Warehouse pickers, baggage handlers and farm workers bend hundreds of times a shift and lift boxes of up to 25 kg. They need a worn, unpowered back-support exoskeleton that takes part of the effort off the lower back when they bend or squat, and that they forget about when they walk. A specialist maker will sell it through dealers. The dealers fit it to each wearer from a single stocked size and replace worn parts with hand tools.

There is no charging point on site, so nothing may need a battery. The wearer must be able to switch the support off at each hip with bare fingers. It must not let go suddenly while he is bent over. A stumble may push a leg 100 N past the end of its travel, measured at the thigh. The device is worn over work clothes, indoors and out, in dust and rain, and between racks 600 mm apart.

| Need | Target |
|---|---|
| Volume | 600 a year |
| Direct cost | 1,100 euros at most |
| Mass | 4.0 kg at most |
| Support at each hip, 90° bend, strongest setting | 15 N m at least |
| Strength settings | 4 at least, changed with a simple key at most |
| No support felt while walking | 25° back to 25° forward |
| Hip travel forward | 100° at least |
| Leg swing outward | 25° at least |
| Hip breadth over clothes | 300 to 345 mm |
| Back length adjustment | 80 mm at least, without tools |
| Overall width at the widest setting, standing | 580 mm at most |
| Life | 1,000 bends a shift for five years, about 1.1 million |
| Protection of the mechanism | IP54 |

**Design reasoning**

**Where the forces go**

The 25 kg stays in the wearer's hands, so the device needs no path to the ground. It only has to push on three places: back on the thighs, back on the shoulders and forward on the pelvis. I aim for 22 N m per hip in the deepest squat, which leaves more than 15 N m at 90°. The thigh pad's middle lies 221 mm below the hip axis, so it presses with 22/0.221 = 100 N. The harness slider is 321 mm above the axis at its lowest setting and takes 22/0.321 = 68 N. The pelvis gets the sum, about 170 N a side, through the hip plates and rear belt.

**A spring that fits beside a hip**

A torsion spring on the hip axis is the obvious store. At 22 N m and 1,000 MPa it needs 6.1 mm wire. To give the same softness on a 60 mm mean diameter it needs nearly ten turns, a stack of about 58 mm. My cord cam takes 23 mm there. The extra 35 mm a side would make the device about 592 mm wide at its widest setting, over the 580 mm limit.

So I lay a compression spring along a flat case that leans back 45° toward the frame. A cord on a cam of 19 mm radius runs through the spring and pulls its far seat toward the hip. The wire is 5 mm, the outside 35 mm, with 11 active coils and 21.4 N/mm. The cam winds 92°, which is 30.5 mm of stroke. With 11.5 mm of preload the force ends at 42 × 21.4 = 900 N, or 17 N m. The strongest setting adds 12 mm: 1,160 N and 22 N m. At 90° it gives 44.1 × 21.4 × 0.019 = 17.9 N m.

At the strongest end the wire sees 8 × 1,156 × 30/(π × 5³) = 707 MPa, times 1.24 for curvature, or about 880 MPa. For a million bends that calls for valve-spring wire, shot-peened and preset. The spring is then 79 mm long, 14 mm from solid.

The cord is one endless loop of 2.5 mm polyethylene yarn. Its two legs carry 580 N each. It never leaves the case, and there is no wiring.

**Free walking, and an off switch that must not let go**

I could leave the cord slack for the first 28°. That is 9 mm of loose cord in the groove, with nothing holding the preload. Instead the cam rests on a 6 mm dowel that holds the preload, and a pawl in the hub meets a dog on the cam only at 28°. The price is a step: support arrives at 4.7 N m on level 1 and 9.6 N m on level 5.

The dog takes 22 N m at about 16.5 mm, or 1.33 kN. I estimate 330 MPa at its root, still to be tested. That is too much for aluminium under repeated load, so the cam is 42CrMo4 at 30 HRC.

The on/off knob draws the pawl into the hub with a crank pin. Under load the T-shaped head of a pawl that is fully out hooks behind a lip on the dog, so the knob cannot free a wound spring.

For strength, a dial turns a cam with five working flats, 8 to 20 mm from its axis, which shifts the spring's near seat. The spring sits on a flat and so is its own detent. Climbing to the last flat takes about 440 N × 12.6 mm = 5.5 N m plus friction. Fingers can't do that, so the dial takes a 6 mm key.

The hub runs in two sealed thin-section bearings, 20 × 32 × 7 and 17 × 26 × 5, 31 mm apart. The cord loads each with about 600 N. The thigh pad sits some 94 mm inboard of their middle and adds about 350 N to the larger bearing and 250 N to the smaller. A stumble against the stops adds about 1 kN more to the larger one. I will check both sums against the supplier's static ratings before ordering.

**The leg**

A milled arm sits on the hub's square and ends in a side hinge that swings 10° in and 30° out. The hip torque crosses this hinge. Even the full 22 N m over bushes 12.5 mm apart is 1.76 kN, or 26 MPa on 8 × 8.5 mm. PTFE-lined bronze, rated for about 140 MPa in slow movement, and a hardened pin suit that. A 4 mm aluminium link, cut by laser and rolled, wraps round to the front of the thigh.

Horns on the arm meet a polyurethane cap on a post of the housing. The stumble's 100 N becomes 100 × 221/28 = 790 N there, 5.8 MPa on 17 × 8 mm.

**One size for every back**

A one-piece frame would force the dealer to stock several widths. I split it into two halves whose crossbars overlap and slide in slots, clamped by screws. The shoulder plates overlap in the same way, and their slots set the range at 54 mm. Sliders with sprung pins climb six holes at 18.5 mm on the uprights.

Carbon laminate would make the lightest frame, but laying up and curing 1,200 handed pieces a year works against the cost aim. I use 5 mm 6061: laser-cut, rolled and pressed while soft, then aged. At the tallest setting the harness pulls 53 N at 156 mm above the crossbar. That is 8.3 N m, or 57 MPa in the 35 × 5 mm upright. A pressed bead, 6 mm high, stiffens the curved arm against bending.

**Making 600 a year**

Die-cast housings would need a die for each hand, for 600 castings each, and every bearing seat would still be machined. I mill them from 7075. The covers have compound shapes and repay moulding, in PC-ABS. Sliders (PA6-GF30) and hip plates (PA6) are moulded and fit both sides. So do the hip arm, knob, dial and scale ring. Hub and dial are turned 303. Pads are moulded foam; belts and straps are cut webbing with bought buckles.

A foam gasket squeezed from 1.5 to 1 mm, foam rings under the cover's two collars, and O-rings on knob and dial are there to keep dust and rain out.

**Building and servicing it**

The housing takes its bearing, dowels, cam and hub. The spring cartridge goes in with the cord slack, and the cord is hooked on the cam's anchor pin. The spring seat is a nut on the cord's anchor, so screwing it up sets the spring to 121.5 mm whatever the cord's length. Dial, scale ring, bearing plate, knob and cover follow, then stop cap, leg and frame half. Belts, pads and harness come last.

A dealer is meant to change a cord by the same steps in reverse, with no bearing pressed out. The cover screws are reached from the inner side, so the unit must first come off its frame arm. The stop cap is held by one screw, but that lies behind the hip plate, so the plate comes off first.

**Check against the brief**

- Mass: missed. I estimate 4.45 kg against 4.0, to be weighed. The milled housings and the aluminium frame, about 0.7 kg for each pair, are the main reasons; the steel cams add 0.3 kg. Housings and frame must be made thinner to lose 0.45 kg, with their strength and stiffness worked out again; if that falls short, the frame must go to carbon laminate after all, at a higher cost.
- Support at 90°: met on paper, 17.9 N m before friction; to be recorded on the bench.
- Settings: met, five, with a 6 mm key.
- Free walking: met, 30° back to 28° forward.
- Hip travel: met, 120°. Outward swing: met, 30°.
- Hip breadth: met; the pads stand 296 to 349 mm apart.
- Back length: met, 92.5 mm.
- Width: met, 522 mm at the widest setting.
- Stumble: to be tested. The cap sees only 5.8 MPa, but the larger hub bearing has still to be checked for the extra 1 kN.
- No sudden release: missed as drawn, because a pawl left half out isn't hooked (see finger switching). Fully out, the hooked pawl provides it; to be tested under load. A cord that parts in a bend would also let go at once, so its strength and a safe change interval must be fixed from the life test before release.
- Finger switching: to be tested. Friction can leave the knob short of its stop, so the wearer must turn it fully home. A pawl left half out could slip off the dog in a bend, so its spring must be made strong enough to drive the knob home against the seal's worst drag, which has to be measured; the knob will then be harder to turn. The model below still has the weaker spring and the heavy housings and frame, and I won't release it until both are put right.
- Life: to be tested. Spring and cord decide it, and the cord will need resetting as it beds in.
- IP54: to be tested.
- Repair with hand tools: not shown. A new cord means driving out the cam shoe and the seat pin, both pressed in, and the hinge and cam bushes are pressed in too. Each job has to be worked out for a punch and a vice, or the fit changed.
- Cost: not costed; the parts and labour have still to be priced at 600 a year and summed against 1,100 euros. The sheet frame, the uncast housings and the pieces shared by both sides serve it.

design.py (build123d, millimetres) builds the pieces and their assembly, and ends with product, the parts list, where each made piece names the folder of its shop programs. Its other words: bodies: what moves as one, the first standing still; joins: how the copies of a body hold; joints: a tree, each at 0 in the pose drawn; stops: copies that meet at the end of a range; loops: pins that close a linkage; couples: gears, screws, belts and cables; followers: pushed along until they touch; springs: their two ends; cables: drawn only; order: each copy with the way it comes from, and how far; show: about six seconds of the product at work; stands: false if it is held, hung or bolted down; along: threaded on before the wire is fixed; slings: cloth or cord fast to two bodies; carries: the load of its use; yearly: how many are made in a year; spec: the ratings, loads, sizes and flows of such a product. Part 1 of 4:

FILE: design.py
"""Passive lower-back exoskeleton: a back frame in two halves, two spring units on the hip axes, two thigh links, a belt and a shoulder harness.

x is the wearer's right, y forward, z up. Handed pieces are drawn for the right side; hand = -1 gives the left one.
"""

import functools
import math
from bisect import bisect
from itertools import accumulate, pairwise

from build123d import *


# ---- Skeleton
HIP_Z = 246  # hip axis, at y = 0
UNIT_X, UNIT_LEAN = 189.5, 45  # inner face of a spring unit; its upper end leans back
HIP_RANGE, FREE_WALK = (-30, 120), 28  # the spring takes hold just beyond a walking stride
SIDE_DROP, SIDE_X, SIDE_RANGE = 33, 182, (-10, 30)  # thigh side hinge below the hip axis

# ---- Back frame. Outlines are those of the flat blank: x across, then height
FRAME_T, FRAME_Y = 5, -197  # thickness and middle plane of the uprights
ARM_X, ARM_Y, ARM_R = 183.5, -124, 73  # the arm curves round the waist and runs straight on from ARM_Y
ARM_W, ARM_V, ARM_END, ARM_STRAIGHT = 42, 3, 58, (215, 170)  # width; offset from the unit's axis; along the unit, its end's centre and where its edges run straight
UPRIGHT_X, UPRIGHT_W, UPRIGHT_TOP = 71.5, 35, 691
JOGGLE_Z, JOGGLE_L = 531, 20  # the uprights step into one plane
BAR_Z, BAR_H, BAR_SCREW_X, BAR_SLOT = 486.5, 35.5, 41.5, (-12.5, 78.5)
SLOT_W, SLOT_PLAY, WIDTH_THREAD, NUT_HEAD = 6.4, 0.4, 4, (12, 2)
NUT_NECK_D, NUT_FLATS, NUT_HOLE_L = 8, 6.1, 10  # each nut's neck has two flats, and lies in an oblong hole under its head
TIP_HOLE_D, TIP_HOLES = 3, [(UPRIGHT_X + x, UPRIGHT_TOP - 12) for x in (-5, 5)]
HOLE_D, HOLE_PITCH, HOLES_BELOW, HOLES_ABOVE = 5.5, 18.5, 4, 1
ARM_TOP_EDGE = [(89, 542), (91, 529), (97, 520.5), (106, 513.5), (122, 502), (142, 485), (175, 450)]
ARM_LOW_EDGE = [(102, 468.75), (112, 466.5), (120, 460), (132, 447), (148, 428), (167, 403), (190, 374.5)]
UPRIGHT_FOOT = [(54, 542), (55.5, 528), (57.5, 516), (54.5, 507.5), (46, 504.25)]
RIB_R, RIB_H, RIB_RUN_OUT = 20, 6, (0.14, 0.45)  # shares of its length; it fades early so that it leaves the punch
RIB_LINE = [(73, 519), (109, 493), (142, 462), (172, 428), (199, 398)]

# ---- Height slider and harness pivot
SLIDER_Z, SLIDER_WALL, SLIDER_PLAY = 641.5, 4, 0.3
SLIDER_H = (36, 25)  # on its inner and its outer side
PIVOT_Y, PIVOT_D, PIVOT_L, CHEEK_R = 13.5, 4, 44, 5.5
BLOCK_W, BLOCK_BACK, BLOCK_H, BLOCK_BORE, BLOCK_SCREW_X, BLOCK_THREAD = 35.2, 6.1, 16, 4.1, 9, 13  # pivot block
PLUNGER_THREAD, PLUNGER_PITCH, PLUNGER_LIFT = 8, 0.75, 5
PLUNGER_INSERT, PLUNGER_BOSS = (10, 8), (15, 4.5)  # diameter and length of each

# ---- Shoulder harness. An arm of a sheet is (x, y, heading, [(length, degrees), ...]) on its flat blank
YOKE_T, YOKE_Y = 2.5, -164
YOKE_ARMS = ((76.5, 714, 70, ((125, -68),)), (93, 625, -12, ((49, -62),)))
YOKE_TOP, YOKE_W = 130, 42  # along the upper arm
BRIDGE_Z, BRIDGE_H, BRIDGE_SCREW_X, BRIDGE_SLOT = 666.5, 34, 31, (-12.5, 41.5)
WIDTH_RANGE = tuple(BRIDGE_SCREW_X - end for end in BRIDGE_SLOT[::-1])
YOKE_NECK = [(22, 683.5), (41, 687), (50.5, 700), (53.5, 724), (62, 759), (73, 783)]
YOKE_SHOULDER = [(112, 768), (104, 754), (96.5, 735), (92, 708)]
YOKE_ARMPIT = [(92, 642), (95, 623), (101, 609), (111, 598), (127, 587), (155, 576)]
YOKE_WING = [(156, 533), (118, 544), (92, 554), (68, 572), (56, 593), (50.5, 614), (46.5, 634), (38, 646), (22, 649.5)]
WING_TIP, WING_SLOT, WING_SLOT_ANGLE = (162, 554), (151, 556), 105
# A pad's rows give its two edges on the flat (x, y, x, y) and its thickness
BACK_PAD = [(101, 841, 140, 827, 16), (88, 806, 127, 792, 25), (74, 780, 113, 767, 30), (62, 757, 101, 747, 33), (54, 721, 92, 716, 34), (52, 680, 91, 680, 34),
            (50, 638, 91, 642, 34), (56, 596, 96, 618, 31), (81, 562, 109, 599, 27), (116, 546, 128, 586, 22), (152, 536, 154, 575, 17)]
CHEST_Y, PANEL_T = -5.5, 2
CHEST_ARMS = ((110, 705, 90, ((103, 34),)), (152, 648, -40, ((44, 60),)))
CHEST_PAD = [(97, 803, 117, 802, 6), (92, 765, 122, 764, 7), (90, 726, 131, 726, 8), (89, 681, 143, 686, 8), (88, 638, 149, 662, 8), (90, 601, 155, 645, 8),
             (108, 583, 162, 630, 8), (140, 576, 172, 615, 8), (164, 570, 183, 602, 7), (183, 568, 194, 589, 6)]
CHEST_SEAMS = ([(168, 628), (148, 612), (134, 599), (120, 584)], [(130, 738), (118, 727), (105, 713), (94, 695), (88, 682)],
               [(89, 742), (109, 742.5), (129, 742)], [(89, 752), (108, 752.5), (127, 752)])  # two across the breast, and a band under the top strap
CHEST_BINDING = 3.5  # the seam round its edge
SEAM_R, SEAM_DEPTH, PAD_SEAM, HEM = 0.6, 0.25, 0.6, 3  # rows of stitches are drawn as plain furrows
CAP_T, CAP_W, CAP_L = 3, 45, 38
CAP_BAND_T, CAP_BAND_L = 3, 16
CAP_SCREW_S, CAP_SCREW_SIDES, CAP_SQUEEZED, CAP_WASHER = YOKE_TOP - CAP_L - 7, (-11, 11), 2, (3.2, 9, 0.8)  # two screws under the band clamp the cap to the plate
LOOP_X, LOOP_Z, LOOP_PITCH, LOOP_COUNT = 103, 618, 16, 6
CHEST_STRAP_LOOPS, HOOK_BAR, HOOK_BEND = (0, 2), (-12, 3), (4, 1.5)  # a hook's bar and its bend, from the middle of the loop tape
TOP_STRAP_X, TOP_STRAP_Z, TOP_STRAP_TILT = 112, 815, 7
SIDE_STRAP_RISE = 24

# ---- Webbing: width, thickness, and the circles (x, y, radius) that its middle runs round; a positive radius turns left
WEB_T, TAPE_T, BAR_D = 1.2, 1, 4
WRAP_R = (BAR_D + WEB_T) / 2
LADDER_PITCH, PINCH_R, LAYER_GAP = 6.5, 1.5, 0.05  # a ladder lock's second bar pinches the strap's tail on the strap
# Hook-and-loop: hook tape on a strap's end, and loop tape on the same face from there round the bar and along the strap, so that the hooks find loops at every length
PLY, TAPE_LIFT, HOOKED, HOOKED_R = WEB_T + LAYER_GAP, (WEB_T + TAPE_T) / 2, WEB_T + 2 * (TAPE_T + LAYER_GAP), WRAP_R + TAPE_T
# Each run ends round a bar, and its tail lies back on it: that much can be let out, less a hand's grip or a hook tape's length
TOP_W, TOP_TAIL = 15, 154
TOP_RUN = [(-119, -12.3, 0), (-80, -28.5, -30), (-76, -61, -62), (-179, -110, -175.1), (-3.6, -80.2, WRAP_R)]
SIDE_W, SIDE_TAIL, SIDE_TAPE_L, SIDE_BARE = 10, 104, 50, 45  # the loop tape stops short of the end that is sewn on the chest panel
SIDE_EYE = (5.3, 9.1, 2 + TAPE_T)  # the tail comes round the shoulder plate's tip and through its slot
SIDE_RUN = [(1.7, 2.9, 2.3 + TAPE_T), (5, 42, 41), (16, 73, 30), (-3, 88, 39), (8, 126.2, 0)]
CHEST_W, CHEST_TAILS = 6, (112, 14)  # the left one ends in the adjuster, the right one is stitched down
CHEST_HALF = [(15, -84, -110), (LOOP_X + HOOK_BAR[0], HOOK_BAR[1], 1.5 * TAPE_T)]

# ---- Belt
HIP_PLATE_X, HIP_PLATE_T, HIP_PAD_T = 163, 4, 10
HIP_PLATE = [(-65, 348), (-30, 357), (14, 360), (57, 350), (57, 246), (10, 237), (-65, 248)]
BOLSTER_T, BOLSTER_EDGE = 9, 3  # the plate's outer padding ends above the sleeve, where the thigh link can't press it aside
HIP_PAD_Y, HIP_PAD_Z, HIP_PAD_W, HIP_PAD_H, HIP_PAD_EDGES, HIP_PAD_SEAM = 2, 299.5, 120, 131, (3, 6.5), 34
BELT_W, BAR_X, BELT_X = 50, HIP_PLATE_X + HIP_PLATE_T / 2, HIP_PLATE_X + HIP_PLATE_T + WEB_T / 2 + PLY
REAR_BELT_Z, FRONT_BELT_Z = 300, 294
BELT_SLOT_Y, BELT_SLOT_W, BELT_BAR_W = -68, 3.5, 10  # the rear belt turns round a bar at each plate's rear edge
FRONT_BAR_Y = (-27.5, -15.5)  # front belt and tab turn round a bar between two slots under the sleeve, and have no holes
REAR_TAIL, REAR_TAPE_L, FRONT_TAIL, FRONT_RETURN, CUFF_TAIL = 145, 60, 170, 135, 100
TAIL_TACK = (133, 137)  # a bar of stitches across the front belt's tail, from its end
TAB_BUTT_Y, TAB_STITCH_L = 23, 30  # the tab is a closed loop: its ends meet under its outer ply
SLEEVE_T, SLEEVE_Y, SLEEVE_SIZE, SLEEVE_BEND = 1.5, -15, (94, 72), 2.5
SLEEVE_NOTCH = (32, 31, 6)  # round the spacers: height, depth and corner
BELT_BUCKLE = (BELT_W, 84, 11)  # webbing, length, thickness
BELT_BUCKLE_AT, BELT_BUCKLE_HEADING = (135.5, 99), 137
SPACER_D, SPIGOT_D, SPACER_WASHER, PLATE_NIP = 16, 7.5, (5.3, 15, 1.2), 0.1  # the spacers bear on the plate itself, with no cloth between

# ---- Thigh link and cuff
LINK_X, LINK_T, LINK_W, LINK_TOP = 181, 4, 30, 198
LINK_ARMS = ((45, 0, 0, ((91, -90),)),)
LINK_BAND, LINK_END = (10, 40), 197  # the part that lies across the thigh
LINK_REAR_EDGE = [(-15, 112), (-12, 88), (-3, 60), (2, 34), (9, 16), (26, 10)]
LINK_FRONT_EDGE = [(15, 128), (20, 103), (30, 80), (39, 60), (47, 45), (60, 40)]
LINK_SCREWS = [(y, 192 - 11 * k) for y in (-8, 8) for k in range(3)]
THIGH_PAD_T, THIGH_PAD_BASE = 13, -3.2  # its widest line, from the link's middle
THIGH_PAD = [(x, top, x, 0, THIGH_PAD_T) for x, top in ((40, 61), (68, 52), (100, 50), (135, 50), (172, 50), (211, 50))]
THIGH_PAD_DRAW, LINK_PLAY, LINK_GROOVE_DRAFT = 45, 0.3, 2  # the pad leaves its mould, and goes on the link, along the diagonal of the bend; its groove's walls lean that way
CUFF_W, CUFF_AT, CUFF_R, CUFF_Z, INNER_CUFF_Z = 25, (100, 22), 97, 15.5, 26.5
INNER_CUFF_TAIL, CUFF_TAPE_L, CUFF_LOOPS_L, CUFF_LAP = 150, 50, 360, 40  # it closes on thighs from 490 to 630 round; its sewn ends lap the pocket
CUFF_RING_AT, CUFF_RING_HEADING, CUFF_RING_PITCH = (176, -18), 55, 9
POCKET_W, POCKET_ENDS = 38, (22, 55)  # y of its outer end and x of its inner one
CUFF_BUCKLE, CUFF_BUCKLE_R, CUFF_BUCKLE_ANGLE = (CUFF_W, 60, 9), 101, 36

# ---- Side hinge
PIN_D, KNUCKLE_R, KNUCKLE_W, BUSH_D, BUSH_L, BUSH_FLANGE = 8, 7.5, 21, 10, 9.5, 1
BRACKET_W, BRACKET_L, BRACKET_WEB, BRACKET_T = 36, 49, 8, 4.5
PIN_ENDS = (7, 8.5)  # the pin is stepped: each end is pressed into its own lug, and the journal between them passes no tight hole
HIP_ARM_W, HIP_ARM_Z, KNUCKLE_FILLET = 30, (-9.5, -0.5), 4.2

# ---- Hip stops
# A horn on each side of the hip arm meets a buffer on a post of the housing, with 17 x 8 of face at a lever of 28: 100 N at the thigh pad beyond the spring's force press it with 6 MPa
HORN_R, HORN_ANGLE, HORN_TIP, HORN_ROOT = 36, 75, 8, 19  # reach; degrees from the link to its face, and across its tip; where its back meets the neck
POST_H, POST_SCREW_U, POST_BOSS_D, POST_THREAD, POST_FILLET = 8.5, 27, 7, 10.5, 6.2
BUFFER_T, BUFFER_ROOF, BUFFER_NIP, BUFFER_GAP, BUFFER_DRAFT = 3, 2, 0.2, 0.3, 0.6

# ---- Spring unit, outside. Its own frame: x from the hip axis to the dial, z outward from its inner face
CASE_L, CASE_R, CASE_SEAM, CASE_BAND, CASE_T, CROWN_R = 178, 37, 22, 33, 49, 16
CASE_CHAMFER, PAD_T, PAD_FROM = 10, 3.5, 37
COVER_WALL = 2.3
GASKET_T, GASKET_GAP, GASKET_W = 1.5, 1, 3  # self-adhesive closed-cell foam, squeezed by a third
COLLAR_SEAL_T, COLLAR_SEAL_GAP, COLLAR_SEAL_D = 3, 2, 41  # rings of the same foam under the cover's two collars
COVER_SCREWS = [(10, 30), (130, 30), (204, 15), (152, -30), (40, -30), (-26.5, -14)]
COVER_SCREW_SEAT, COVER_SCREW_HOLE, SEAL_WASHER, INSERT_L = 16, (3.9, 7), (3.2, 6, 0.5), 6  # hole and counterbore leave room for the moulding's shrinkage
ARM_SCREWS = [(u, ARM_V + v) for u in (141, 161) for v in (-10, 10)]
SPACER_SCREWS = [(58, 0), (76, 0)]
CONTROL_D, KNOB_PLAY, RING_PLAY = 32, 0.3, 0.8  # the cover is piloted at the knob and floats round the scale ring
MARK_R, MARK_W, MARK_DEPTH = (24, 28), 1.6, 0.4  # the knob points at a bar for on and at a dot for off

# ---- Spring unit, inside
LEAD_IN, SMALL_LEAD_IN = 0.5, 0.3
FLOORS, ROOM_R, BAY_FROM, TROUGH_PLAY = (9.3, 8, 5, 2.5, 1.5), (34, 27.5), 48, 0.4  # the hollow's steps, its half width above and below the first, and the room round the spring
CORNER_R, POST_R, DIAL_BOSS_D, DIAL_FOOT = 3.2, 4.6, 14, 2
MAIN_BEARING, MAIN_BEARING_Z = (20, 32, 7), 1  # 6804, stainless, sealed on both sides, clearance C3
OUTER_BEARING, OUTER_BEARING_Z = (17, 26, 5), 32.8  # 6803, likewise
SEAT_FIT, SHAFT_FIT, BUSH_FIT = 0.01, 0.01, 0.04  # interference of a bearing in its M7 seat and on its k5 shaft, and of a bush in an H7 bore
LINED_BORE, PIN_UNDER, JOURNAL_UNDER = 0.06, 0.03, 0.05  # a PTFE-lined bush is 0.06 over size inside, and 0.01 once pressed in; its shaft is ground under size to e7
PIN_FIT, GROUND_FIT, SLIP_FIT = 0.02, 0.03, 0.02  # holes for m6 dowels are reamed under size; ground pins are over size; the bearing plate lifts off bearing and dowels
SQUARE, SQUARE_Z, JOURNAL_D, COLLAR_D, COLLAR_Z, HUB_TOP = 15, -6, 22, 30, (23.5, 32.5), 39
PAWL_D, PAWL_Z, PAWL_REACH, PAWL_TAIL, PAWL_SEAT = 7, 28, 19.8, -0.5, -13.5
PAWL_NECK, PAWL_NECK_L, PAWL_HEAD, HOOK_PLAY, SMALL_R = 4.4, 3.2, 1.9, 0.2, 1.6  # under load the head lies behind the dog's lip
PAWL_PIN, PAWL_PIN_X = (2, 6), 10.5
THROW, CRANK_PIN_D, PAST_CENTRE, KNOB_SPINDLE_D, KNOB_FACE = 2.5, 3, 40, 11, 42.3
KNOB_GROOVE, KNOB_FLANGE_R, KNOB_LIFT, PLATE_BOSS_R, COLLAR_WALL = (37, 38.4), 17.2, 0.4, 17.5, 1.8
KNOB_SEAL, DIAL_SEAL = (9, 1, 0.87), (17.5, 1.5, 1.2)  # bore, cord and squeezed cord of the O-rings; the knob's is light, so that the pawl's spring turns it
CORD_R, CORD_D, CORD_Z, CORD_LANE = 19, 2.5, 19.5, 1.3
DRUM_R, DRUM_BORE, DRUM_HUB_R, DRUM_Z, DOG_TOP = 24, 25, 16, (8.4, 15.6, 24), 31.5
DOG_ROOT_R, DOG_LIP_R = 1, 0.3
RECESS_D, RECESS_Z, RECESS_R = COLLAR_D + 1, 23.2, 0.5  # the hub's collar turns in a recess of the cam, whose wall is the dog's inner face
GROOVE_W, WAIST_R, ANCHOR_ANGLE, ANCHOR_R, ANCHOR_FLAT = 5.4, 10, 155, 19.5, 14.5
ANCHOR_D, ANCHOR_PIN_L, ANCHOR_PIN_THREAD, ANCHOR_PIN_Z = 4, 14, 4.8, 10  # shaft screw ISO 2342
STOP_R, STOP_ANGLE, STOP_D, STOP_L, STOP_Z = 22, 60, 6, 14, 1.2  # the cord cam rests on this dowel
EAR_R, EAR_TOP = 30.5, 27
PLATE_SCREWS, PLATE_DOWELS, BRIDGE_SCREWS, BRIDGE_DOWELS = (110, 180, 250), (123, 237), (80, -80), (100, -100)
SKIRT_R, RING_R, RING_GAP, RING_FLAT, RING_Z, RING_TOP = (24.6, 27.4), (22, 24.5), 14, 21, (36.1, 39), 46.5
ROD_D, CARRIAGE_FROM, CARRIAGE_FLANGE, CORD_HOLE, FAR_BAR = 19.9, 24.5, 3, 8, 4  # hard anodising adds 0.03 to the rod, which leaves 0.15 of play in the seat's bush
WINDOW_FROM, WINDOW_H, WINDOW_R, WINDOW_PLAY = 42, 10.4, 2.1, 0.2
SHOE_D, SHOE_T, SHOE_SPIGOT, SHOE_FIT, SHOE_BEVEL = 25, 2.5, 6, 0.015, 1.3  # the carriage's coat adds 0.03 to this fit
# Valve-spring wire VDSiCr to EN 10270-2 (1810 MPa at least), shot-peened and preset: at level 5 and full flexion it works from 380 to 880 MPa, 0.87 of the Goodman limit of peened wire
SPRING = {"wire": 5, "outer": 35, "active_coils": 11, "free_length": 133, "fitted_length": 121.5}  # 21.4 N/mm
PAWL_SPRING = {"wire": 0.7, "outer": 6.6, "active_coils": 6, "free_length": 17.3, "fitted_length": PAWL_TAIL - PAWL_SEAT}  # 8.5 to 20 N
GUIDE_D, GUIDE_L, GUIDE_FIT = 24.4, 32, 0.05
SEAT_T, SEAT_L, SEAT_RIB, SEAT_THREAD, SEAT_PITCH, SEAT_NOTCH = 4, 42, 1, 22, 1, (4.2, 2)
SEAT_BUSH, SEAT_BUSH_FIT, SEAT_BUSH_PLAY = (20, 22, 15), 0.08, 0.08  # its bore is E10 once it is pressed in
ANCHOR_L, ANCHOR_NOSE, ANCHOR_SET = 8, (19, 9), 29  # its thread; diameter and length of its nose; from the spring's end, with 13 to slacken the cord and 7 to take up
LEVELS, LEVEL_BACK, LEVEL_STEP, LEVEL_CORNER, LEVEL_LIFT = (8, 11, 14, 17, 20), 14, 60, 1.2, 13.4  # the flats from the axis; degrees between them; lift at the highest corner
LEVEL_HEX, LEVEL_SHAFT_D, DIAL_D, KEY_AF = 9, 11, 20, 6
DIAL_LUG_R, DIAL_LUG, DIAL_STOP_R, DIAL_STOP_Z = 16, (125, 175), 13.2, 33  # the lug's two faces at level 1, in degrees

# ---- Worked out from the sizes above
LINK_ANGLE = 180 - UNIT_LEAN  # where the thigh link points, in the unit's frame
SLANT = math.degrees(math.asin(CORD_R / CASE_L))  # the cord leaves the drum and aims at the dial's axis
DIAL_S = math.sqrt(CASE_L**2 - CORD_R**2)
DIAL_TURN = (len(LEVELS) - 1) * LEVEL_STEP
WIND = HIP_RANGE[1] - FREE_WALK
STROKE = CORD_R * math.radians(WIND)  # 30.5 mm: at full flexion 900 N and 17 N m at level 1, 1160 N and 22 N m at level 5
SPRING_FROM = CARRIAGE_FROM + CARRIAGE_FLANGE
SEAT_S = SPRING_FROM + SPRING["fitted_length"]
BUFFER_ANGLE = LINK_ANGLE + HIP_RANGE[0] - HORN_ANGLE  # its two faces, either side of the unit's axis
POST_TOP = BUFFER_NIP - POST_H - BUFFER_ROOF  # the washer seats on the post's boss
PAWL_TRAVEL = THROW + THROW / math.cos(math.radians(PAST_CENTRE))
KNOB_FLANGE = (HUB_TOP + 0.1, HUB_TOP + 1.3)
PLATE_WEB = (OUTER_BEARING_Z, OUTER_BEARING_Z + 3)
LEVEL_CAM_Z = (CORD_Z - WINDOW_H / 2 + WINDOW_PLAY, CORD_Z + WINDOW_H / 2 - WINDOW_PLAY)
SLIDER_BACK = FRAME_T / 2 + SLIDER_PLAY + SLIDER_WALL
SLIDER_FRONT, PLUNGER_SEAT = SLIDER_BACK - 0.4, SLIDER_BACK + PLUNGER_BOSS[1]
TILT = math.degrees(math.asin((PIVOT_Y - SLIDER_FRONT) / math.hypot(BLOCK_BACK, BLOCK_H / 2)) - math.atan2(BLOCK_BACK, BLOCK_H / 2))
BASE = (Align.CENTER, Align.CENTER, Align.MIN)
HUNG = (Align.CENTER, Align.CENTER, Align.MAX)
FLIP, ALONG_X, TO_BACK, TO_FRONT = Rot(180, 0, 0), Rot(0, 90, 0), Rot(90, 0, 0), Rot(-90, 0, 0)


# ================================================================ helpers
def polar(radius, angle, centre=(0, 0)):
    return (centre[0] + radius * math.cos(math.radians(angle)), centre[1] + radius * math.sin(math.radians(angle)))


def level(z):
    return Plane.XY.offset(z)


def handed(part, hand, about=Plane.XZ):
    return part if hand > 0 else mirror(part, about)


def turned(points):
    """A solid of revolution about z from its (radius, z) outline."""
    return Solid.revolve(Face(Wire.make_polygon([(r, 0, z) for r, z in points])), 360, Axis.Z)


def lead_in(d, size=LEAD_IN, angle=45):
    """What a countersink takes from the mouth of a bore that runs down from z = 0."""
    return turned([(0, 0), (d / 2 + size, 0), (d / 2 - 0.1, -(size + 0.1) / math.tan(math.radians(angle))), (0, -(size + 0.1) / math.tan(math.radians(angle)))])


def curve(points, *headings):
    """A smooth line through points that leaves and arrives at these headings."""
    return Edge.make_spline(points, [polar(1, heading) for heading in headings], scale=False)


def follow(turns, s):
    """Where a run of (length, degrees) turns has got to after the length s, and its heading there."""
    a = b = way = 0
    for length, angle in [*turns, (math.inf, 0)]:
        step = min(s, length)
        if angle:
            r, new = length / math.radians(angle), way + math.radians(angle) * step / length
            a, b, way = a + r * (math.sin(new) - math.sin(way)), b + r * (math.cos(way) - math.cos(new)), new
        else:
            a, b = a + step * math.cos(way), b + step * math.sin(way)
        s -= step
        if s <= 0:
            return a, b, way


def on_arm(arm, s, side, h):
    """The point s along a bent arm, side to its left and h above the sheet's middle."""
    x, y, heading, turns = arm
    a, b, way = follow(turns, s)
    return Vector(*polar(side, heading + 90, polar(a - h * math.sin(way), heading, (x, y))), b + h * math.cos(way))


def in_arm(arms, x, y):
    """The arm that a point of the flat blank lies in, with its distance along and across."""
    for arm in arms:
        v = Vector(x - arm[0], y - arm[1]).rotate(Axis.Z, -arm[2])
        if v.X > 0:
            return arm, v.X, v.Y
    return None, 0, 0


def lifted(arms, x, y, h=0):
    """Where a point of the flat blank lies once the arms are bent."""
    arm, s, side = in_arm(arms, x, y)
    return on_arm(arm, s, side, h) if arm else Vector(x, y, h)


def band(point, turns, length, low, high):
    """The section of a bent strip between two heights: lines and true arcs."""
    ends = [0, *(s for s in accumulate(l for l, _ in turns) if s < length - 1e-6), length]
    bent = [angle for _, angle in turns] + [0]
    edges = [Edge.make_line(point(s, low), point(s, high)) for s in (0, length)]
    for h in (low, high):
        for (a, b), angle in zip(pairwise(ends), bent):
            edges.append(Edge.make_three_point_arc(point(a, h), point((a + b) / 2, h), point(b, h)) if angle else Edge.make_line(point(a, h), point(b, h)))
    return Face(Wire.combine(edges)[0])


def sheet(arms, points, low, high, margin=3):
    """The untrimmed bent sheet between two heights, a margin larger than the points of its blank."""
    xs, ys = zip(*points)
    flat = Solid.make_box(max(xs) - min(xs) + 2 * margin, max(ys) - min(ys) + 2 * margin, high - low, Plane((min(xs) - margin, min(ys) - margin, low)))
    wings = []
    for arm in arms:
        flat = flat.split(Plane((*arm[:2], 0), z_dir=(*polar(-1, arm[2]), 0)))
        ss, sides = zip(*[(s, side) for a, s, side in (in_arm(arms, *p) for p in points) if a == arm])
        section = band(lambda s, h: on_arm(arm, s, min(sides) - margin, h), arm[3], max(ss) + margin, low, high)
        wings.append(Solid.extrude(section, polar(max(sides) - min(sides) + 2 * margin, arm[2] + 90)))
    return flat.fuse(*wings).solid()


def rim(blank, step=3):
    """Points along each edge of a blank's outline."""
    return [[tuple(edge @ (k / n))[:2] for k in range(n + 1)] for edge in blank.outer_wire().edges() for n in [max(int(edge.length / step), 8)]]


def trimmed(solid, arms, blank, thickness):
    """The bent sheet cut square to its faces along the blank's outline."""
    fence = [Face.make_surface_from_curves(*(Edge.make_spline([lifted(arms, *p, h) for p in run], parameters=list(range(len(run)))) for h in (-thickness, thickness))) for run in rim(blank)]
    parts = solid.split(Shell(fence), Keep.ALL)
    return min(parts, key=lambda p: p.bounding_box(optimal=False).diagonal if p.volume > 0.8 * blank.area * thickness else math.inf)


def rolled(arms, blank, thickness):
    """A flat blank with its arms bent; its middle plane is z = 0."""
    return trimmed(sheet(arms, sum(rim(blank), []), -thickness / 2, thickness / 2), arms, blank, thickness)


def between(rows, t):
    """A row on the smooth curve through all rows; t counts rows."""
    k = min(int(t), len(rows) - 2)
    t, b, c = t - k, rows[k], rows[k + 1]
    a = rows[k - 1] if k else [2 * p - q for p, q in zip(b, c)]
    d = rows[k + 2] if k + 2 < len(rows) else [2 * q - p for p, q in zip(b, c)]
    return [q + t * (r - p + t * (2 * p - 5 * q + 4 * r - s + t * (3 * (q - r) + s - p))) / 2 for p, q, r, s in zip(a, b, c, d)]


def stitched(points, seams, share):
    """A smooth line through points, with a seam's furrow at those whose numbers have a depth in seams."""
    edges, run = [], []
    for j, p in enumerate(points):
        if j in seams:
            depth, back, ahead = share * seams[j], (points[j - 1] - p).normalized(), (points[j + 1] - p).normalized()
            along, inward = (ahead - back).normalized(), (points[0] + points[-1]) / 2 - p
            floor = p + (inward - along * inward.dot(along)).normalized() * depth
            lips = [p + way * 2 * share * PAD_SEAM for way in (back, ahead)]
            edges += [Edge.make_spline([*run, lips[0]]), Edge.make_line(lips[0], floor), Edge.make_line(floor, lips[1])]
            run = lips[1:]
        else:
            run.append(p)
    return [*edges, Edge.make_spline(run, parameters=None if seams else list(range(len(run))))]


def cushion(arms, rows, base, shares, nose, full, lean=0.12, seams=((), ())):
    """A pad on a bent sheet. It rises both ways from the height base by those shares of its thickness (0: flat), and rounds off over nose at its ends. Seams run along it, at fourteenths of either face's width."""
    fine = [between(rows, k / 20) for k in range(20 * len(rows) - 19)]
    run = [0, *accumulate((math.dist(a[:2], b[:2]) + math.dist(a[2:4], b[2:4])) / 2 for a, b in pairwise(fine))]
    arc = math.radians(76)
    whole = run[-1] + 2 * nose * (arc - math.sin(arc))
    count, wires = round(whole / 7), []
    for i in range(count + 1):
        d = whole * i / count
        turn = max(arc - min(d, whole - d) / nose, 0)
        s = min(d, whole - d) - nose * (arc - turn) + nose * (math.sin(arc) - math.sin(turn))
        s = s if d < whole / 2 else run[-1] - s
        k = min(bisect(run, s), len(run) - 1) - 1
        row = between(rows, (k + (s - run[k]) / (run[k + 1] - run[k])) / 20)
        a, b = Vector(row[:2]), Vector(row[2:4])
        middle, way = (a + b) / 2, (b - a).normalized()
        half = (b - a).length / 2 - min(nose, 0.35 * (b - a).length) * (1 - math.cos(turn))

        def place(u, h):
            return lifted(arms, *tuple(middle + way * u)[:2], base + h)

        cap = Plane(place(0, 0), z_dir=(place(half, 0) - place(-half, 0)).cross(place(0, 1) - place(0, 0)))
        edges = []
        for high, lines in zip((share * row[4] * math.cos(turn) for share in shares), seams):
            rise = [math.sin(math.pi * j / 120) ** (2 / full) if 0 < j < 120 else 0 for j in range(121)]
            arch = [place((half - lean * abs(high) * r) * math.copysign(abs(c := math.cos(math.pi * j / 120)) ** (2 / full), c), high * r) for j, r in enumerate(rise)]
            if i in (0, count):
                arch = [p.project_to_plane(cap) for p in arch]
            steps = [0, *accumulate((q - p).length for p, q in pairwise(arch))]
            spots = [(bisect(steps, t) - 1, t) for t in (steps[-1] * (0.6 * j / 14 + 0.2 * (1 - math.cos(math.pi * j / 14))) for j in range(1, 14))]
            points = [arch[0], *(arch[j] + (arch[j + 1] - arch[j]) * ((t - steps[j]) / (steps[j + 1] - steps[j])) for j, t in spots), arch[-1]]
            edges += stitched(points, lines, math.cos(turn) ** 2)
        wires.append(Wire(edges))
    return Solid.make_loft(wires)


def course(circles):
    """Start, heading and turns of a strap that runs round circles."""
    runs = []
    for (x0, y0, r0), (x1, y1, r1) in pairwise(circles):
        apart = math.hypot(x1 - x0, y1 - y0)
        runs.append((math.sqrt(apart**2 - (r1 - r0) ** 2), math.degrees(math.atan2(y1 - y0, x1 - x0) - math.asin((r1 - r0) / apart))))
    turns = [(runs[0][0], 0)]
    for ((_, before), (length, after)), (_, _, r) in zip(pairwise(runs), circles[1:]):
        angle = math.copysign(math.copysign(1, r) * (after - before) % 360, r)
        turns += [(r * math.radians(angle), angle), (length, 0)]
    return polar(circles[0][2], runs[0][1] - 90, circles[0][:2]), runs[0][1], turns


def backward(circles):
    return [(x, y, -r) for x, y, r in circles[::-1]]


def other_half(circles):
    """The left half of a symmetric course, from its right half."""
    return [(-x, y, r) for x, y, r in circles[::-1]]


def beside(circles, start, end, gap):
    """The course that runs a gap to the left of another, between two lengths along that (from its end if negative)."""
    origin, heading, turns = course(circles)
    marks = list(accumulate(length for length, _ in turns))
    start, end, lead = start % marks[-1], end % marks[-1], 2

    def point(s, ahead):
        a, b, way = follow(turns, s - ahead)
        return (*tuple((Pos(origin) * Rot(0, 0, heading) * Pos(a, b) * Rot(0, 0, math.degrees(way)) * Pos(ahead, gap)).position)[:2], 0)

    bends = [(x, y, r - gap) for (x, y, r), a, b in zip(circles[1:-1], marks[::2], marks[1::2]) if b > start + lead and a < end - lead]
    return [point(start, -lead), *bends, point(end, lead)]


def tail(circles, length, gap):
    """How a strap goes on from the bar where its course ends: back along its own left side."""
    return backward(beside(circles, -length, -1, gap))[1:]


def last_bar(circles):
    """The place of the bar where a course ends, with x along the strap."""
    return Pos(circles[-1][:2]) * Rot(0, 0, course(circles)[1] + sum(angle for _, angle in course(circles)[2]))


PINCH_Y = 1.5 * WEB_T + LAYER_GAP + PINCH_R - WRAP_R


def laddered(circles, length):
    """A course that ends in a ladder lock, with its tail led back under the lock's second bar."""
    x, y, _ = (last_bar(circles) * Pos(-LADDER_PITCH, PINCH_Y)).position
    return [*circles, (x, y, -PINCH_R - WEB_T / 2), *tail(circles, length, PLY)]


def turned_back(circles, length, gap, ease=8, bend=4):
    """A course that ends round a bar, with its tail brought in to lie a gap to its left."""
    bend = math.copysign(bend, gap)
    x, y, _ = (last_bar(circles) * Pos(-ease, gap + bend - circles[-1][2])).position
    return [*circles, (x, y, -bend), *tail(circles, length, gap)]


def tucked(circle, angle, bend):
    """The bend that brings a hook-and-loop tail in to lie inside a circle of its strap's course."""
    return (*polar(circle[2] - HOOKED - bend + 0.02, angle, circle[:2]), -bend)


def tape_on(strap, start, end, side=1):
    """Hook or loop tape that is sewn on a strap's left face (side -1: its right), between two lengths along it."""
    return (strap[0], TAPE_T, beside(strap[2], start, end, side * TAPE_LIFT))


def strap_length(strap):
    return sum(length for length, _ in course(strap[2])[2])


def into_buckle(place, size, bend=10):
    """The last bend of a strap that comes along a buckle's x to its ladder, and the ladder's bar."""
    bar = BAR_D / 2 + LADDER_PITCH - size[1] / 2
    return [(*tuple((place * Pos(x, y)).position)[:2], r) for x, y, r in ((bar - LADDER_PITCH - 3, -WRAP_R - bend, -bend), (bar, 0, WRAP_R))]


def on_strap(strap, run, s):
    """The place s along a strap's straight run of that number (from its end if negative): x along, y to its left, z across."""
    start, heading, turns = course(strap[2])
    a, b, way = follow(turns, sum(l for l, _ in turns[: 2 * run + (s < 0)]) + s)
    return Pos(*start) * Rot(0, 0, heading) * Pos(a, b) * Rot(0, 0, math.degrees(way))


def webbing(strap):
    """A strap whose middle line lies in z = 0."""
    width, thickness, circles = strap
    start, heading, turns = course(circles)

    def point(s, h):
        a, b, way = follow(turns, s)
        return Vector(a - h * math.sin(way), b + h * math.cos(way)).rotate(Axis.Z, heading) + Vector(*start)

    with BuildPart() as part:
        extrude(band(point, turns, sum(l for l, _ in turns), -thickness / 2, thickness / 2), width / 2, both=True)
    return part.part


def box_stitch(strap, start, end, across):
    """The furrow of a box of stitches on a strap's left face."""
    outer, inner = (webbing((across + 2 * r, depth, beside(strap[2], start - r, end + r, strap[1] / 2))) for r, depth in ((SEAM_R, 2 * SEAM_DEPTH), (-SEAM_R, 4 * SEAM_DEPTH)))
    return outer - inner


def stadium(half_section):
    """The case's form: a half section (radius, z) run round the hip axis and the dial's axis."""
    end = Solid.revolve(Plane.YZ * half_section, 180, Axis.Z)
    side = Solid.extrude(Plane.YZ * half_section, (CASE_L, 0, 0))
    return end.fuse(side, side.mirror(Plane.XZ), end.mirror(Plane.YZ.offset(CASE_L / 2))).solid()


def opposite(place, flip="y"):
    """The left side's place for a right one; the piece's own y (or z) is the axis that is mirrored."""
    p = Plane(place)
    origin, x, z = (Vector(-v.X, v.Y, v.Z) for v in (p.origin, p.x_dir, p.z_dir))
    return Plane(origin, x, z if flip == "y" else -z).location


def pair(*places, flip="y"):
    return [*places, *(opposite(p, flip) for p in places)]


# ================================================================ back frame
def frame_arms(hand):
    """The right half's crossbar lies behind the left one's; the uprights share one plane."""
    radius = ARM_R + hand * FRAME_T / 2
    step = hand * math.degrees(FRAME_T / JOGGLE_L)
    return ((ARM_X - radius, 0, 0, ((radius * math.pi / 2, -90),)), (0, JOGGLE_Z, 90, ((JOGGLE_L / 2, -step), (JOGGLE_L / 2, step))))


def on_frame_arm(hand, u, v):
    """Where a point of the spring unit's frame lies on the flat blank."""
    x, _, _, ((bend, _),) = frame_arms(hand)[0]
    spot = (UNIT * Pos(u, v)).position
    return (x + bend + spot.Y - ARM_Y, spot.Z)


def arm_edges(hand):
    """The arm's upper and lower edge on the flat blank: points along the curve, then the end of the straight."""
    edges = []
    for points, heading, side, straight in zip((ARM_TOP_EDGE, ARM_LOW_EDGE), (-90, 0), (-1, 1), ARM_STRAIGHT):
        knee, end = (on_frame_arm(hand, u, ARM_V + side * ARM_W / 2) for u in (straight, ARM_END))
        edge = curve([*points, knee], heading, -UNIT_LEAN)
        edges.append([tuple(edge @ (k / 20))[:2] for k in range(21)] + [end])
    return edges


def frame_outline(top, end, low):
    """Upright and crossbar, with the arm's two curves and the corners that close its end."""
    inner, outer, crown = UPRIGHT_X - UPRIGHT_W / 2, UPRIGHT_X + UPRIGHT_W / 2, UPRIGHT_TOP - UPRIGHT_W / 2
    tip, upper, lower = -BAR_SCREW_X + 6, BAR_Z + BAR_H / 2, BAR_Z - BAR_H / 2
    with BuildSketch() as outline:
        with BuildLine():
            Spline(*top)
            Polyline(top[-1], *end, low[-1])
            Spline(*low)
            Line(low[0], (tip, lower))
            ThreePointArc((tip, lower), (tip - BAR_H / 2, BAR_Z), (tip, upper))
            Line((tip, upper), UPRIGHT_FOOT[-1])
            add(curve(UPRIGHT_FOOT, -90, 180))
            Line(UPRIGHT_FOOT[0], (inner, crown))
            ThreePointArc((inner, crown), (UPRIGHT_X, UPRIGHT_TOP), (outer, crown))
            Line((outer, crown), top[0])
        make_face()
    return outline.face()


def frame_from_behind(hand):
    arms = frame_arms(hand)[:1]
    top, low = ([tuple(lifted(arms, *p, h))[:2] for p in edge[:-1]] for edge, h in zip(arm_edges(hand), (FRAME_T / 2, -FRAME_T / 2)))
    return frame_outline(top, [(2 * ARM_X, top[-1][1]), (2 * ARM_X, 0), (low[-1][0], 0)], low)


def frame_from_the_side(hand):
    arms = frame_arms(hand)[:1]
    top, low = ([tuple(lifted(arms, *p, h))[1:] for p in edge[7:]] for edge, h in zip(arm_edges(hand), (-FRAME_T / 2, FRAME_T / 2)))
    tip = tuple(lifted(arms, *on_frame_arm(hand, ARM_END - ARM_W / 2, ARM_V)))[1:]
    with BuildSketch() as outline:
        with BuildLine():
            for edge in (top, low):
                Spline(*edge[:-1])
                Line(*edge[-2:])
            ThreePointArc(top[-1], tip, low[-1])
            Polyline(top[0], (top[0][0] + 10, -10), (2 * UPRIGHT_TOP, -10), (2 * UPRIGHT_TOP, 20), (0, 20), (0, low[0][1]), low[0])
        make_face()
    return outline.face()


def frame_sheet(hand, low, high, margin):
    """The bent sheet between two heights, before it is trimmed."""
    return sheet(frame_arms(hand), [(-BAR_SCREW_X - BAR_H, HIP_Z), (UPRIGHT_X - UPRIGHT_W, UPRIGHT_TOP), (UPRIGHT_X + UPRIGHT_W / 2, UPRIGHT_TOP), *sum(arm_edges(hand), []), on_frame_arm(hand, ARM_END - ARM_W, ARM_V)], low, high, margin)


def frame_rib(hand, below):
    """The bead that stiffens the arm, or (a thickness below) its hollow; it runs out into the sheet at both ends."""
    arms, last, radius, sections = frame_arms(hand), len(RIB_LINE) - 1, RIB_R - below, []
    for t in (k / 24 for k in range(25)):
        spot, behind, ahead = (between(RIB_LINE, min(max(t + d, 0), 1) * last) for d in (0, -0.01, 0.01))
        middle, onward = lifted(arms, *spot), lifted(arms, *ahead) - lifted(arms, *behind)
        normal = lifted(arms, *spot, 1) - middle
        fade = max(1 - t / RIB_RUN_OUT[0], 0) ** 2 + max(1 - (1 - t) / RIB_RUN_OUT[1], 0) ** 1.5
        top, chord = FRAME_T / 2 + RIB_H - below - (RIB_H + 0.6) * fade, -0.5 - below
        half = normal.cross(onward).normalized() * math.sqrt((top - chord) * (2 * radius - top + chord))
        left, right = middle + normal * chord - half, middle + normal * chord + half
        sections.append(Wire([Edge.make_three_point_arc(left, middle + normal * top, right), Edge.make_line(right, left)]))
    return Solid.make_loft(sections)


HEIGHT_HOLES = [SLIDER_Z + k * HOLE_PITCH for k in range(-HOLES_BELOW, HOLES_ABOVE + 1)]


def crossbar_holes():
    with BuildSketch() as holes:
        SlotCenterPoint((sum(BAR_SLOT) / 2, BAR_Z), (BAR_SLOT[1], BAR_Z), SLOT_W)
        with Locations((-BAR_SCREW_X, BAR_Z)):
            SlotOverall(NUT_HOLE_L, SLOT_W)
    return holes.sketch


@functools.cache
def make_frame_half(hand=1):
    arms = frame_arms(hand)
    with BuildPart() as frame:
        add(frame_sheet(hand, -FRAME_T / 2, FRAME_T / 2, 6))
        add(frame_rib(hand, 0))
        add(frame_rib(hand, FRAME_T), mode=Mode.SUBTRACT)
        extrude(frame_from_behind(hand), 2 * ARM_X, both=True, mode=Mode.INTERSECT)
        extrude(Plane.YZ * frame_from_the_side(hand), 2 * ARM_X, both=True, mode=Mode.INTERSECT)
        extrude(crossbar_holes(), FRAME_T, both=True, mode=Mode.SUBTRACT)
        with Locations([(UPRIGHT_X, z) for z in HEIGHT_HOLES]):
            Cylinder(HOLE_D / 2, 4 * FRAME_T, mode=Mode.SUBTRACT)
        with Locations(TIP_HOLES):
            Cylinder(TIP_HOLE_D / 2, 4 * FRAME_T, mode=Mode.SUBTRACT)
        with Locations([Pos(lifted(arms, *on_frame_arm(hand, *p))) * Rot(0, 90, 0) for p in ARM_SCREWS + SPACER_SCREWS]):
            Cylinder(5.5 / 2, 2 * FRAME_T, mode=Mode.SUBTRACT)
    return handed(frame.part, hand, Plane.YZ)


def sleeve_nut_outline(grip):
    bore, sleeve, neck, head = WIDTH_THREAD / 2, (SLOT_W - SLOT_PLAY) / 2, NUT_NECK_D / 2, NUT_HEAD[0] / 2
    tip, step = 0.4 - grip, 0.4 - grip / 2
    return [(bore, tip), (sleeve - 0.3, tip), (sleeve, tip + 0.3), (sleeve, step), (neck - 0.3, step), (neck, step + 0.3), (neck, 0), (head, 0), (head, NUT_HEAD[1] - 0.5), (head - 0.5, NUT_HEAD[1]), (bore, NUT_HEAD[1])]


def make_sleeve_nut(grip):
    """Its flats keep it from turning in one tongue's hole, and its sleeve guides the other's slot; the sleeve stops short, so that the screw clamps both."""
    with BuildPart() as nut:
        add(turned(sleeve_nut_outline(grip)))
        with Locations([(0, side * (NUT_FLATS + NUT_NECK_D) / 2) for side in (1, -1)]):
            Box(NUT_NECK_D, NUT_NECK_D, grip, align=HUNG, mode=Mode.SUBTRACT)
    return nut.part


def slider_half():
    """The upper half of a slider; its faces lean in from the parting."""
    inside, (tall, short) = UPRIGHT_W / 2 + SLIDER_PLAY, SLIDER_H
    outside, back = inside + SLIDER_WALL, -SLIDER_BACK
    with BuildPart() as half:
        with BuildSketch():
            with Locations((0, (back + SLIDER_FRONT) / 2)):
                RectangleRounded(2 * outside, SLIDER_FRONT - back, 1.5)
            with Locations([(x * (inside + outside) / 2, 0) for x in (-1, 1)]):
                Rectangle(SLIDER_WALL, PIVOT_Y + CHEEK_R + 1, align=(Align.CENTER, Align.MIN))
        extrude(amount=tall / 2 + 1, taper=0.7)
        with Locations(Pos(0, 1 + back) * Rot(90, 0, 0)):
            Cylinder(PLUNGER_BOSS[0] / 2, PLUNGER_BOSS[1] + 2, align=BASE)
        split(bisect_by=Plane.XY)
        split(bisect_by=Plane((0, -PLUNGER_SEAT, 0), z_dir=(0, *polar(1, -0.7))))
        with BuildSketch():
            Rectangle(2 * inside, FRAME_T + 2 * SLIDER_PLAY)
        extrude(amount=tall / 2 + 1, taper=-0.7, mode=Mode.SUBTRACT)
        split(bisect_by=Plane((0, 0, (tall + short) / 4), z_dir=((tall - short) / 2, 0, 2 * outside)), keep=Keep.BOTTOM)
        with BuildSketch(Plane.YZ) as cheeks:
            with BuildLine():
                nose = ThreePointArc(*(polar(CHEEK_R, a, (PIVOT_Y - 0.3, -0.5)) for a in (0, 25, 50)))
                Polyline(nose @ 1, (SLIDER_FRONT + 0.5, short / 2 - 1.5), (SLIDER_FRONT + 0.5, tall), (30, tall), (30, -0.5), nose @ 0)
            make_face()
        extrude(amount=30, both=True, mode=Mode.SUBTRACT)
    return half.part


def make_slider():
    half = slider_half()
    with BuildPart() as slider:
        add(half)
        mirror(about=Plane.XY)
        with Locations(Pos(0, PIVOT_Y) * Rot(0, 90, 0)):
            Cylinder(PIVOT_D / 2, 60, mode=Mode.SUBTRACT)
        with Locations(Rot(90, 0, 0)):
            Cylinder(PLUNGER_INSERT[0] / 2, 2 * PLUNGER_SEAT, align=BASE, mode=Mode.SUBTRACT)
    return slider.part


def block_reach(hand):
    return YOKE_Y + (hand < 0) * YOKE_T - YOKE_T / 2 - FRAME_Y - PIVOT_Y


def make_pivot_block(hand=1):
    """Carries a shoulder plate; its back meets the slider at each end of the tilt. The left one is a plate's thickness longer."""
    reach = block_reach(hand)
    with BuildPart() as block:
        with Locations((0, (reach - BLOCK_BACK) / 2)):
            Box(BLOCK_W, reach + BLOCK_BACK, BLOCK_H)
        with Locations(Rot(0, 90, 0)):
            Cylinder(BLOCK_BORE / 2, 40, mode=Mode.SUBTRACT)
        with Locations([Pos(x, reach) * Rot(-90, 0, 0) for x in (-BLOCK_SCREW_X, BLOCK_SCREW_X)]):
            Cylinder(2, BLOCK_THREAD, align=HUNG, mode=Mode.SUBTRACT)
    return block.part

# ================================================================ shoulder harness
def yoke_blank():
    x, y, heading, _ = YOKE_ARMS[0]
    inner, outer = ([polar(side * YOKE_W / 2, heading + 90, polar(s, heading, (x, y))) for s in (YOKE_TOP - CAP_L, YOKE_TOP)] for side in (1, -1))
    tip, upper, lower = -BRIDGE_SCREW_X + 6.5, BRIDGE_Z + BRIDGE_H / 2, BRIDGE_Z - BRIDGE_H / 2
    with BuildSketch() as blank:
        with BuildLine():
            add(curve([*YOKE_NECK, inner[0]], 0, heading))
            Polyline(*inner, *outer[::-1])
            add(curve([outer[0], *YOKE_SHOULDER], heading + 180, -90))
            Line(YOKE_SHOULDER[-1], YOKE_ARMPIT[0])
            add(curve(YOKE_ARMPIT, -90, -18))
            ThreePointArc(YOKE_ARMPIT[-1], WING_TIP, YOKE_WING[0])
            add(curve(YOKE_WING, 166, 180))
            Line(YOKE_WING[-1], (tip, lower))
            ThreePointArc((tip, lower), (tip - BRIDGE_H / 2, BRIDGE_Z), (tip, upper))
            Line((tip, upper), YOKE_NECK[0])
        make_face()
        fillet([v for v in blank.vertices() if min(math.dist((v.X, v.Y), p) for p in (inner[1], outer[1], YOKE_ARMPIT[-1], YOKE_WING[0])) < 0.01], 5)
    return blank.face()


def yoke_holes():
    with BuildSketch() as holes:
        SlotCenterPoint((sum(BRIDGE_SLOT) / 2, BRIDGE_Z), (BRIDGE_SLOT[1], BRIDGE_Z), SLOT_W)
        with Locations((-BRIDGE_SCREW_X, BRIDGE_Z)):
            SlotOverall(NUT_HOLE_L, SLOT_W)
        with Locations([(UPRIGHT_X + x, SLIDER_Z) for x in (-BLOCK_SCREW_X, BLOCK_SCREW_X)]):
            Circle(4.5 / 2)
    return holes.sketch


def wing_slot():
    with BuildSketch() as slot:
        SlotOverall(19, 4.5, rotation=WING_SLOT_ANGLE)
    return slot.sketch


def cap_screws(h):
    """The places of the shoulder cap's screws, a height above the plate's middle."""
    spots = [[on_arm(YOKE_ARMS[0], CAP_SCREW_S, side, k) for k in (h, h + 1)] for side in CAP_SCREW_SIDES]
    return [Plane(foot, z_dir=above - foot).location for foot, above in spots]


@functools.cache
def make_shoulder_plate(hand=1):
    origin, right, up = (lifted(YOKE_ARMS, WING_SLOT[0] + dx, WING_SLOT[1] + dy) for dx, dy in ((0, 0), (1, 0), (0, 1)))
    shell = rolled(YOKE_ARMS, yoke_blank(), YOKE_T)
    with BuildPart() as plate:
        add(shell)
        extrude(yoke_holes(), YOKE_T, both=True, mode=Mode.SUBTRACT)
        extrude(Plane(origin, right - origin, (right - origin).cross(up - origin)) * wing_slot(), YOKE_T, both=True, mode=Mode.SUBTRACT)
        with Locations(cap_screws(0)):
            Cylinder(1.5, 2 * YOKE_T, mode=Mode.SUBTRACT)
    return handed(plate.part, hand, Plane.YZ)


@functools.cache
def make_back_pad(hand=1):
    # Pads are foam with their spacer fabric laminated in the mould, drawn as one solid
    with BuildPart() as pad:
        add(cushion(YOKE_ARMS, BACK_PAD, -YOKE_T / 2, (-1, 0), 10, 4.5, 0.08, ({2: SEAM_DEPTH, 5: PAD_SEAM, 9: PAD_SEAM, 12: SEAM_DEPTH}, ())))
    return handed(pad.part, hand, Plane.YZ)


def chest_blank():
    rows = [between(CHEST_PAD, t / 2) for t in range(2 * len(CHEST_PAD) - 1)]
    with BuildSketch() as blank:
        with BuildLine():
            inner = Spline(*(tuple(row[:2]) for row in rows))
            outer = Spline(*(tuple(row[2:4]) for row in rows))
            Line(inner @ 0, outer @ 0)
            Line(inner @ 1, outer @ 1)
        make_face()
        fillet(blank.vertices(), 6)
    return blank.face()


def seam(points, radius=SEAM_R):
    """The furrow of a seam along points."""
    line = Edge.make_spline(points)
    return Solid.sweep(Face(Wire.make_circle(radius, Plane(line @ 0, z_dir=line % 0))), line)


def chest_seams():
    return [[tuple(Edge.make_spline(points) @ (k / 12))[:2] for k in range(13)] for points in CHEST_SEAMS]


def chest_binding(side=0):
    """The seam of the binding round the panel's edge, or that side of its furrow."""
    return Face(chest_blank().outer_wire().offset_2d(side * SEAM_R - CHEST_BINDING))


@functools.cache
def make_chest_panel(hand=1):
    blank = chest_blank()
    cloth, skin = rolled(CHEST_ARMS, blank, PANEL_T), sheet(CHEST_ARMS, sum(rim(blank), []), -PANEL_T, SEAM_DEPTH - PANEL_T / 2)
    furrows = [seam([lifted(CHEST_ARMS, *p, SEAM_DEPTH - SEAM_R - PANEL_T / 2) for p in line]) for line in chest_seams()]
    furrows.append((skin & rolled(CHEST_ARMS, chest_binding(1), 3 * PANEL_T)) - rolled(CHEST_ARMS, chest_binding(-1), 3 * PANEL_T))
    with BuildPart() as panel:
        add(cloth)
        add(furrows, mode=Mode.SUBTRACT)
    return handed(panel.part, hand, Plane.YZ)


@functools.cache
def make_chest_pad(hand=1):
    with BuildPart() as pad:
        add(cushion(CHEST_ARMS, CHEST_PAD, PANEL_T / 2, (0, 1), 8, 4))
    return handed(pad.part, hand, Plane.YZ)


def shoulder_cover(top, length, thickness, lift):
    """Webbing that lies on the shoulder plate's upper arm, or a lift above it, from top downward."""
    ((bend, angle),) = YOKE_ARMS[0][3]
    flat, inner = max(top - bend, 1), bend / math.radians(-angle)
    radius, turn = inner + lift + (YOKE_T + thickness) / 2, math.degrees((length - flat - 2) / inner)
    return (CAP_W, thickness, [(0, 0, 0), (flat, -radius, -radius), (*polar(2, -turn, polar(radius, 90 - turn, (flat, -radius))), 0)])


def cap_holes():
    """Along the cap, across it, and their diameter."""
    ((bend, angle),) = YOKE_ARMS[0][3]
    stretch = 1 + math.radians(-angle) * (YOKE_T + CAP_T) / 2 / bend
    return [(CAP[0] - bend + (bend - CAP_SCREW_S) * stretch, side, 3.4) for side in CAP_SCREW_SIDES]


CAP, CAP_BAND = (YOKE_TOP + 1, CAP_L + CAP_BAND_L, CAP_T, 0), (YOKE_TOP + 1 - CAP_L, CAP_BAND_L, CAP_BAND_T, CAP_T)  # upper end along the arm, length, thickness, lift
TOP_STRAP = (TOP_W, WEB_T, laddered(TOP_RUN, TOP_TAIL))
# The side strap's tail lies inside it and closes on it with hook-and-loop: 5 cm2 hold 40 N, and the tail takes 28 at most
SIDE_STRAP = (SIDE_W, WEB_T, [*backward(beside(SIDE_RUN, 12, SIDE_TAIL, HOOKED))[:-1], tucked(SIDE_RUN[1], -78, 2), SIDE_EYE, *SIDE_RUN])
CHEST_RUN = [*other_half(CHEST_HALF), *CHEST_HALF]
CHEST_STRAP = (CHEST_W, TAPE_T, [*other_half(tail(CHEST_RUN, CHEST_TAILS[0], TAPE_T + LAYER_GAP)), *CHEST_RUN, *tail(CHEST_RUN, CHEST_TAILS[1], TAPE_T + LAYER_GAP)])


def loop_tape():
    """A tape that is stitched down between loops; the chest straps hook under two of them."""
    high, r, circles = TAPE_T + 1, 1.5, [(-LOOP_PITCH / 2 - 3, 0, 0)]
    for x in (k * LOOP_PITCH for k in range(LOOP_COUNT)):
        circles += [(x - 7.3, r, r), (x - 3.9, high - r, -r), (x + 3.9, high - r, -r), (x + 7.3, r, r)]
    return (6, TAPE_T, circles + [((LOOP_COUNT - 0.5) * LOOP_PITCH + 3, 0, 0)])


# ================================================================ belt and cuffs
def unit_spot(u, v):
    """World y and z of a point in the spring unit's frame."""
    return tuple((UNIT * Pos(u, v)).position)[1:]


def hip_plate_outline():
    with BuildSketch() as outline:
        Polygon(*HIP_PLATE[::-1], align=None)
        fillet(outline.vertices(), 14)
    return outline.face()


def make_hip_bolster():
    face = hip_plate_outline()
    with BuildPart() as bolster:
        with BuildSketch() as outline:
            add(face)
            split(bisect_by=Plane.ZX.offset(FRONT_BELT_Z + SLEEVE_SIZE[1] / 2 + 0.5))
            fillet(outline.vertices().group_by(Axis.Y)[0], BOLSTER_EDGE + 3)
        extrude(amount=BOLSTER_T / 2, both=True)
        fillet([e for f in bolster.faces().filter_by(Plane.XY) for e in f.edges()], BOLSTER_EDGE)
        with BuildSketch(level(BOLSTER_T / 2), level(-BOLSTER_T / 2)):
            offset(outline.face(), -BOLSTER_EDGE - 1)
            offset(outline.face(), -BOLSTER_EDGE - 1 - 2 * SEAM_R, mode=Mode.SUBTRACT)
        extrude(amount=PAD_SEAM, both=True, mode=Mode.SUBTRACT)
    return bolster.part


def make_hip_plate():
    face = hip_plate_outline()
    with BuildPart() as plate:
        with BuildSketch() as outline:
            add(face)
            with Locations((BELT_SLOT_Y, REAR_BELT_Z)):
                RectangleRounded(2 * BELT_BAR_W, BELT_W + 18, 7)
            fillet(outline.vertices().filter_by(lambda v: abs(v.X - HIP_PLATE[0][0]) < 0.1 and abs(v.Y - REAR_BELT_Z) < BELT_W / 2 + 9.1), 2)
            with Locations((BELT_SLOT_Y + BELT_SLOT_W / 2, REAR_BELT_Z), (FRONT_BAR_Y[0] - BELT_SLOT_W / 2, FRONT_BELT_Z), (FRONT_BAR_Y[1] + BELT_SLOT_W / 2, FRONT_BELT_Z)):
                SlotOverall(BELT_W + BELT_SLOT_W + 1, BELT_SLOT_W, rotation=90, mode=Mode.SUBTRACT)
        extrude(amount=HIP_PLATE_T / 2, both=True)
        fillet([e for f in plate.faces().filter_by(Plane.XY) for e in f.edges()], 1.6)
        with Locations([unit_spot(*p) for p in SPACER_SCREWS]):
            Cylinder((SPIGOT_D + 0.3) / 2, 2 * HIP_PLATE_T, mode=Mode.SUBTRACT)
    return plate.part


def make_hip_pad():
    w, h = HIP_PAD_W / 2, HIP_PAD_H / 2
    with BuildPart() as pad:
        with BuildSketch() as outline:
            Polygon((-w, 9 - h), (0, -h), (w, 9 - h), (w, h - 9), (0, h), (-w, h - 9), align=None)
            fillet(outline.vertices().filter_by(lambda v: abs(v.X) < 1), 120)
            fillet(outline.vertices().filter_by(lambda v: abs(v.X) > w - 1), 17)
        extrude(amount=HIP_PAD_T)
        fillet(pad.faces().sort_by(Axis.Z)[-1].edges(), HIP_PAD_EDGES[1])
        fillet(pad.faces().sort_by(Axis.Z)[0].edges(), HIP_PAD_EDGES[0])
        with Locations([Pos(0, side * HIP_PAD_SEAM, HIP_PAD_T + PAD_SEAM) * ALONG_X for side in (1, -1)]):
            Cylinder(2 * PAD_SEAM, HIP_PAD_W, mode=Mode.SUBTRACT)
        with Locations([(y - HIP_PAD_Y, side * round(z - HIP_PAD_Z)) for y, z in (unit_spot(*p) for p in SPACER_SCREWS) for side in (1, -1)]):
            Cylinder(SPACER_WASHER[1] / 2, 4, align=BASE, mode=Mode.SUBTRACT)  # room for the screw heads of either side
        with BuildSketch():
            with Locations((sum(FRONT_BAR_Y) / 2 - HIP_PAD_Y, 0)):
                RectangleRounded(FRONT_BAR_Y[1] - FRONT_BAR_Y[0] + BELT_SLOT_W, BELT_W + 2 * (HIP_PAD_Z - FRONT_BELT_Z) + 2, 3)
        extrude(amount=WEB_T, mode=Mode.SUBTRACT)  # room for the belt's eye
    return pad.part


def belt_sleeve():
    """It bridges the belt's two plies and lies on the hip plate above and below them."""
    half, r, high = SLEEVE_SIZE[1] / 2, SLEEVE_BEND, WEB_T + PLY
    upper = [(BELT_W / 2 + 0.5, high - r, -r), (BELT_W / 2 + 0.5 + 2 * r, r, r)]
    return (SLEEVE_SIZE[0], SLEEVE_T, [(-half, 0, 0), *other_half(upper), *upper, (half, 0, 0)])


def sleeve_notch():
    """From the middle of the sleeve: x up it, y toward its rear edge."""
    high, deep, corner = SLEEVE_NOTCH
    with BuildSketch() as notch:
        with Locations((0, SLEEVE_SIZE[0] / 2)):
            RectangleRounded(high, 2 * deep, corner)
    return notch.face()


def make_belt_sleeve():
    cloth, notch = make_strap("Belt sleeve"), sleeve_notch()
    with BuildPart() as sleeve:
        add(cloth)
        extrude(Plane.ZX * Rot(0, 0, 90) * notch, 10, both=True, mode=Mode.SUBTRACT)
    return sleeve.part


SPIGOT_L = HIP_PLATE_T - PLATE_NIP  # the washer seats on it once the plate is nipped
SPACER_L = ARM_X - FRAME_T / 2 - HIP_PLATE_X - HIP_PLATE_T
SPACER = [(2.75, -SPIGOT_L), (SPIGOT_D / 2 - 0.3, -SPIGOT_L), (SPIGOT_D / 2, 0.3 - SPIGOT_L), (SPIGOT_D / 2, 0), (SPACER_D / 2, 0), (SPACER_D / 2, SPACER_L - 0.4), (SPACER_D / 2 - 0.4, SPACER_L), (2.75, SPACER_L)]


def make_belt_spacer():
    with BuildPart() as spacer:
        add(turned(SPACER))
    return spacer.part
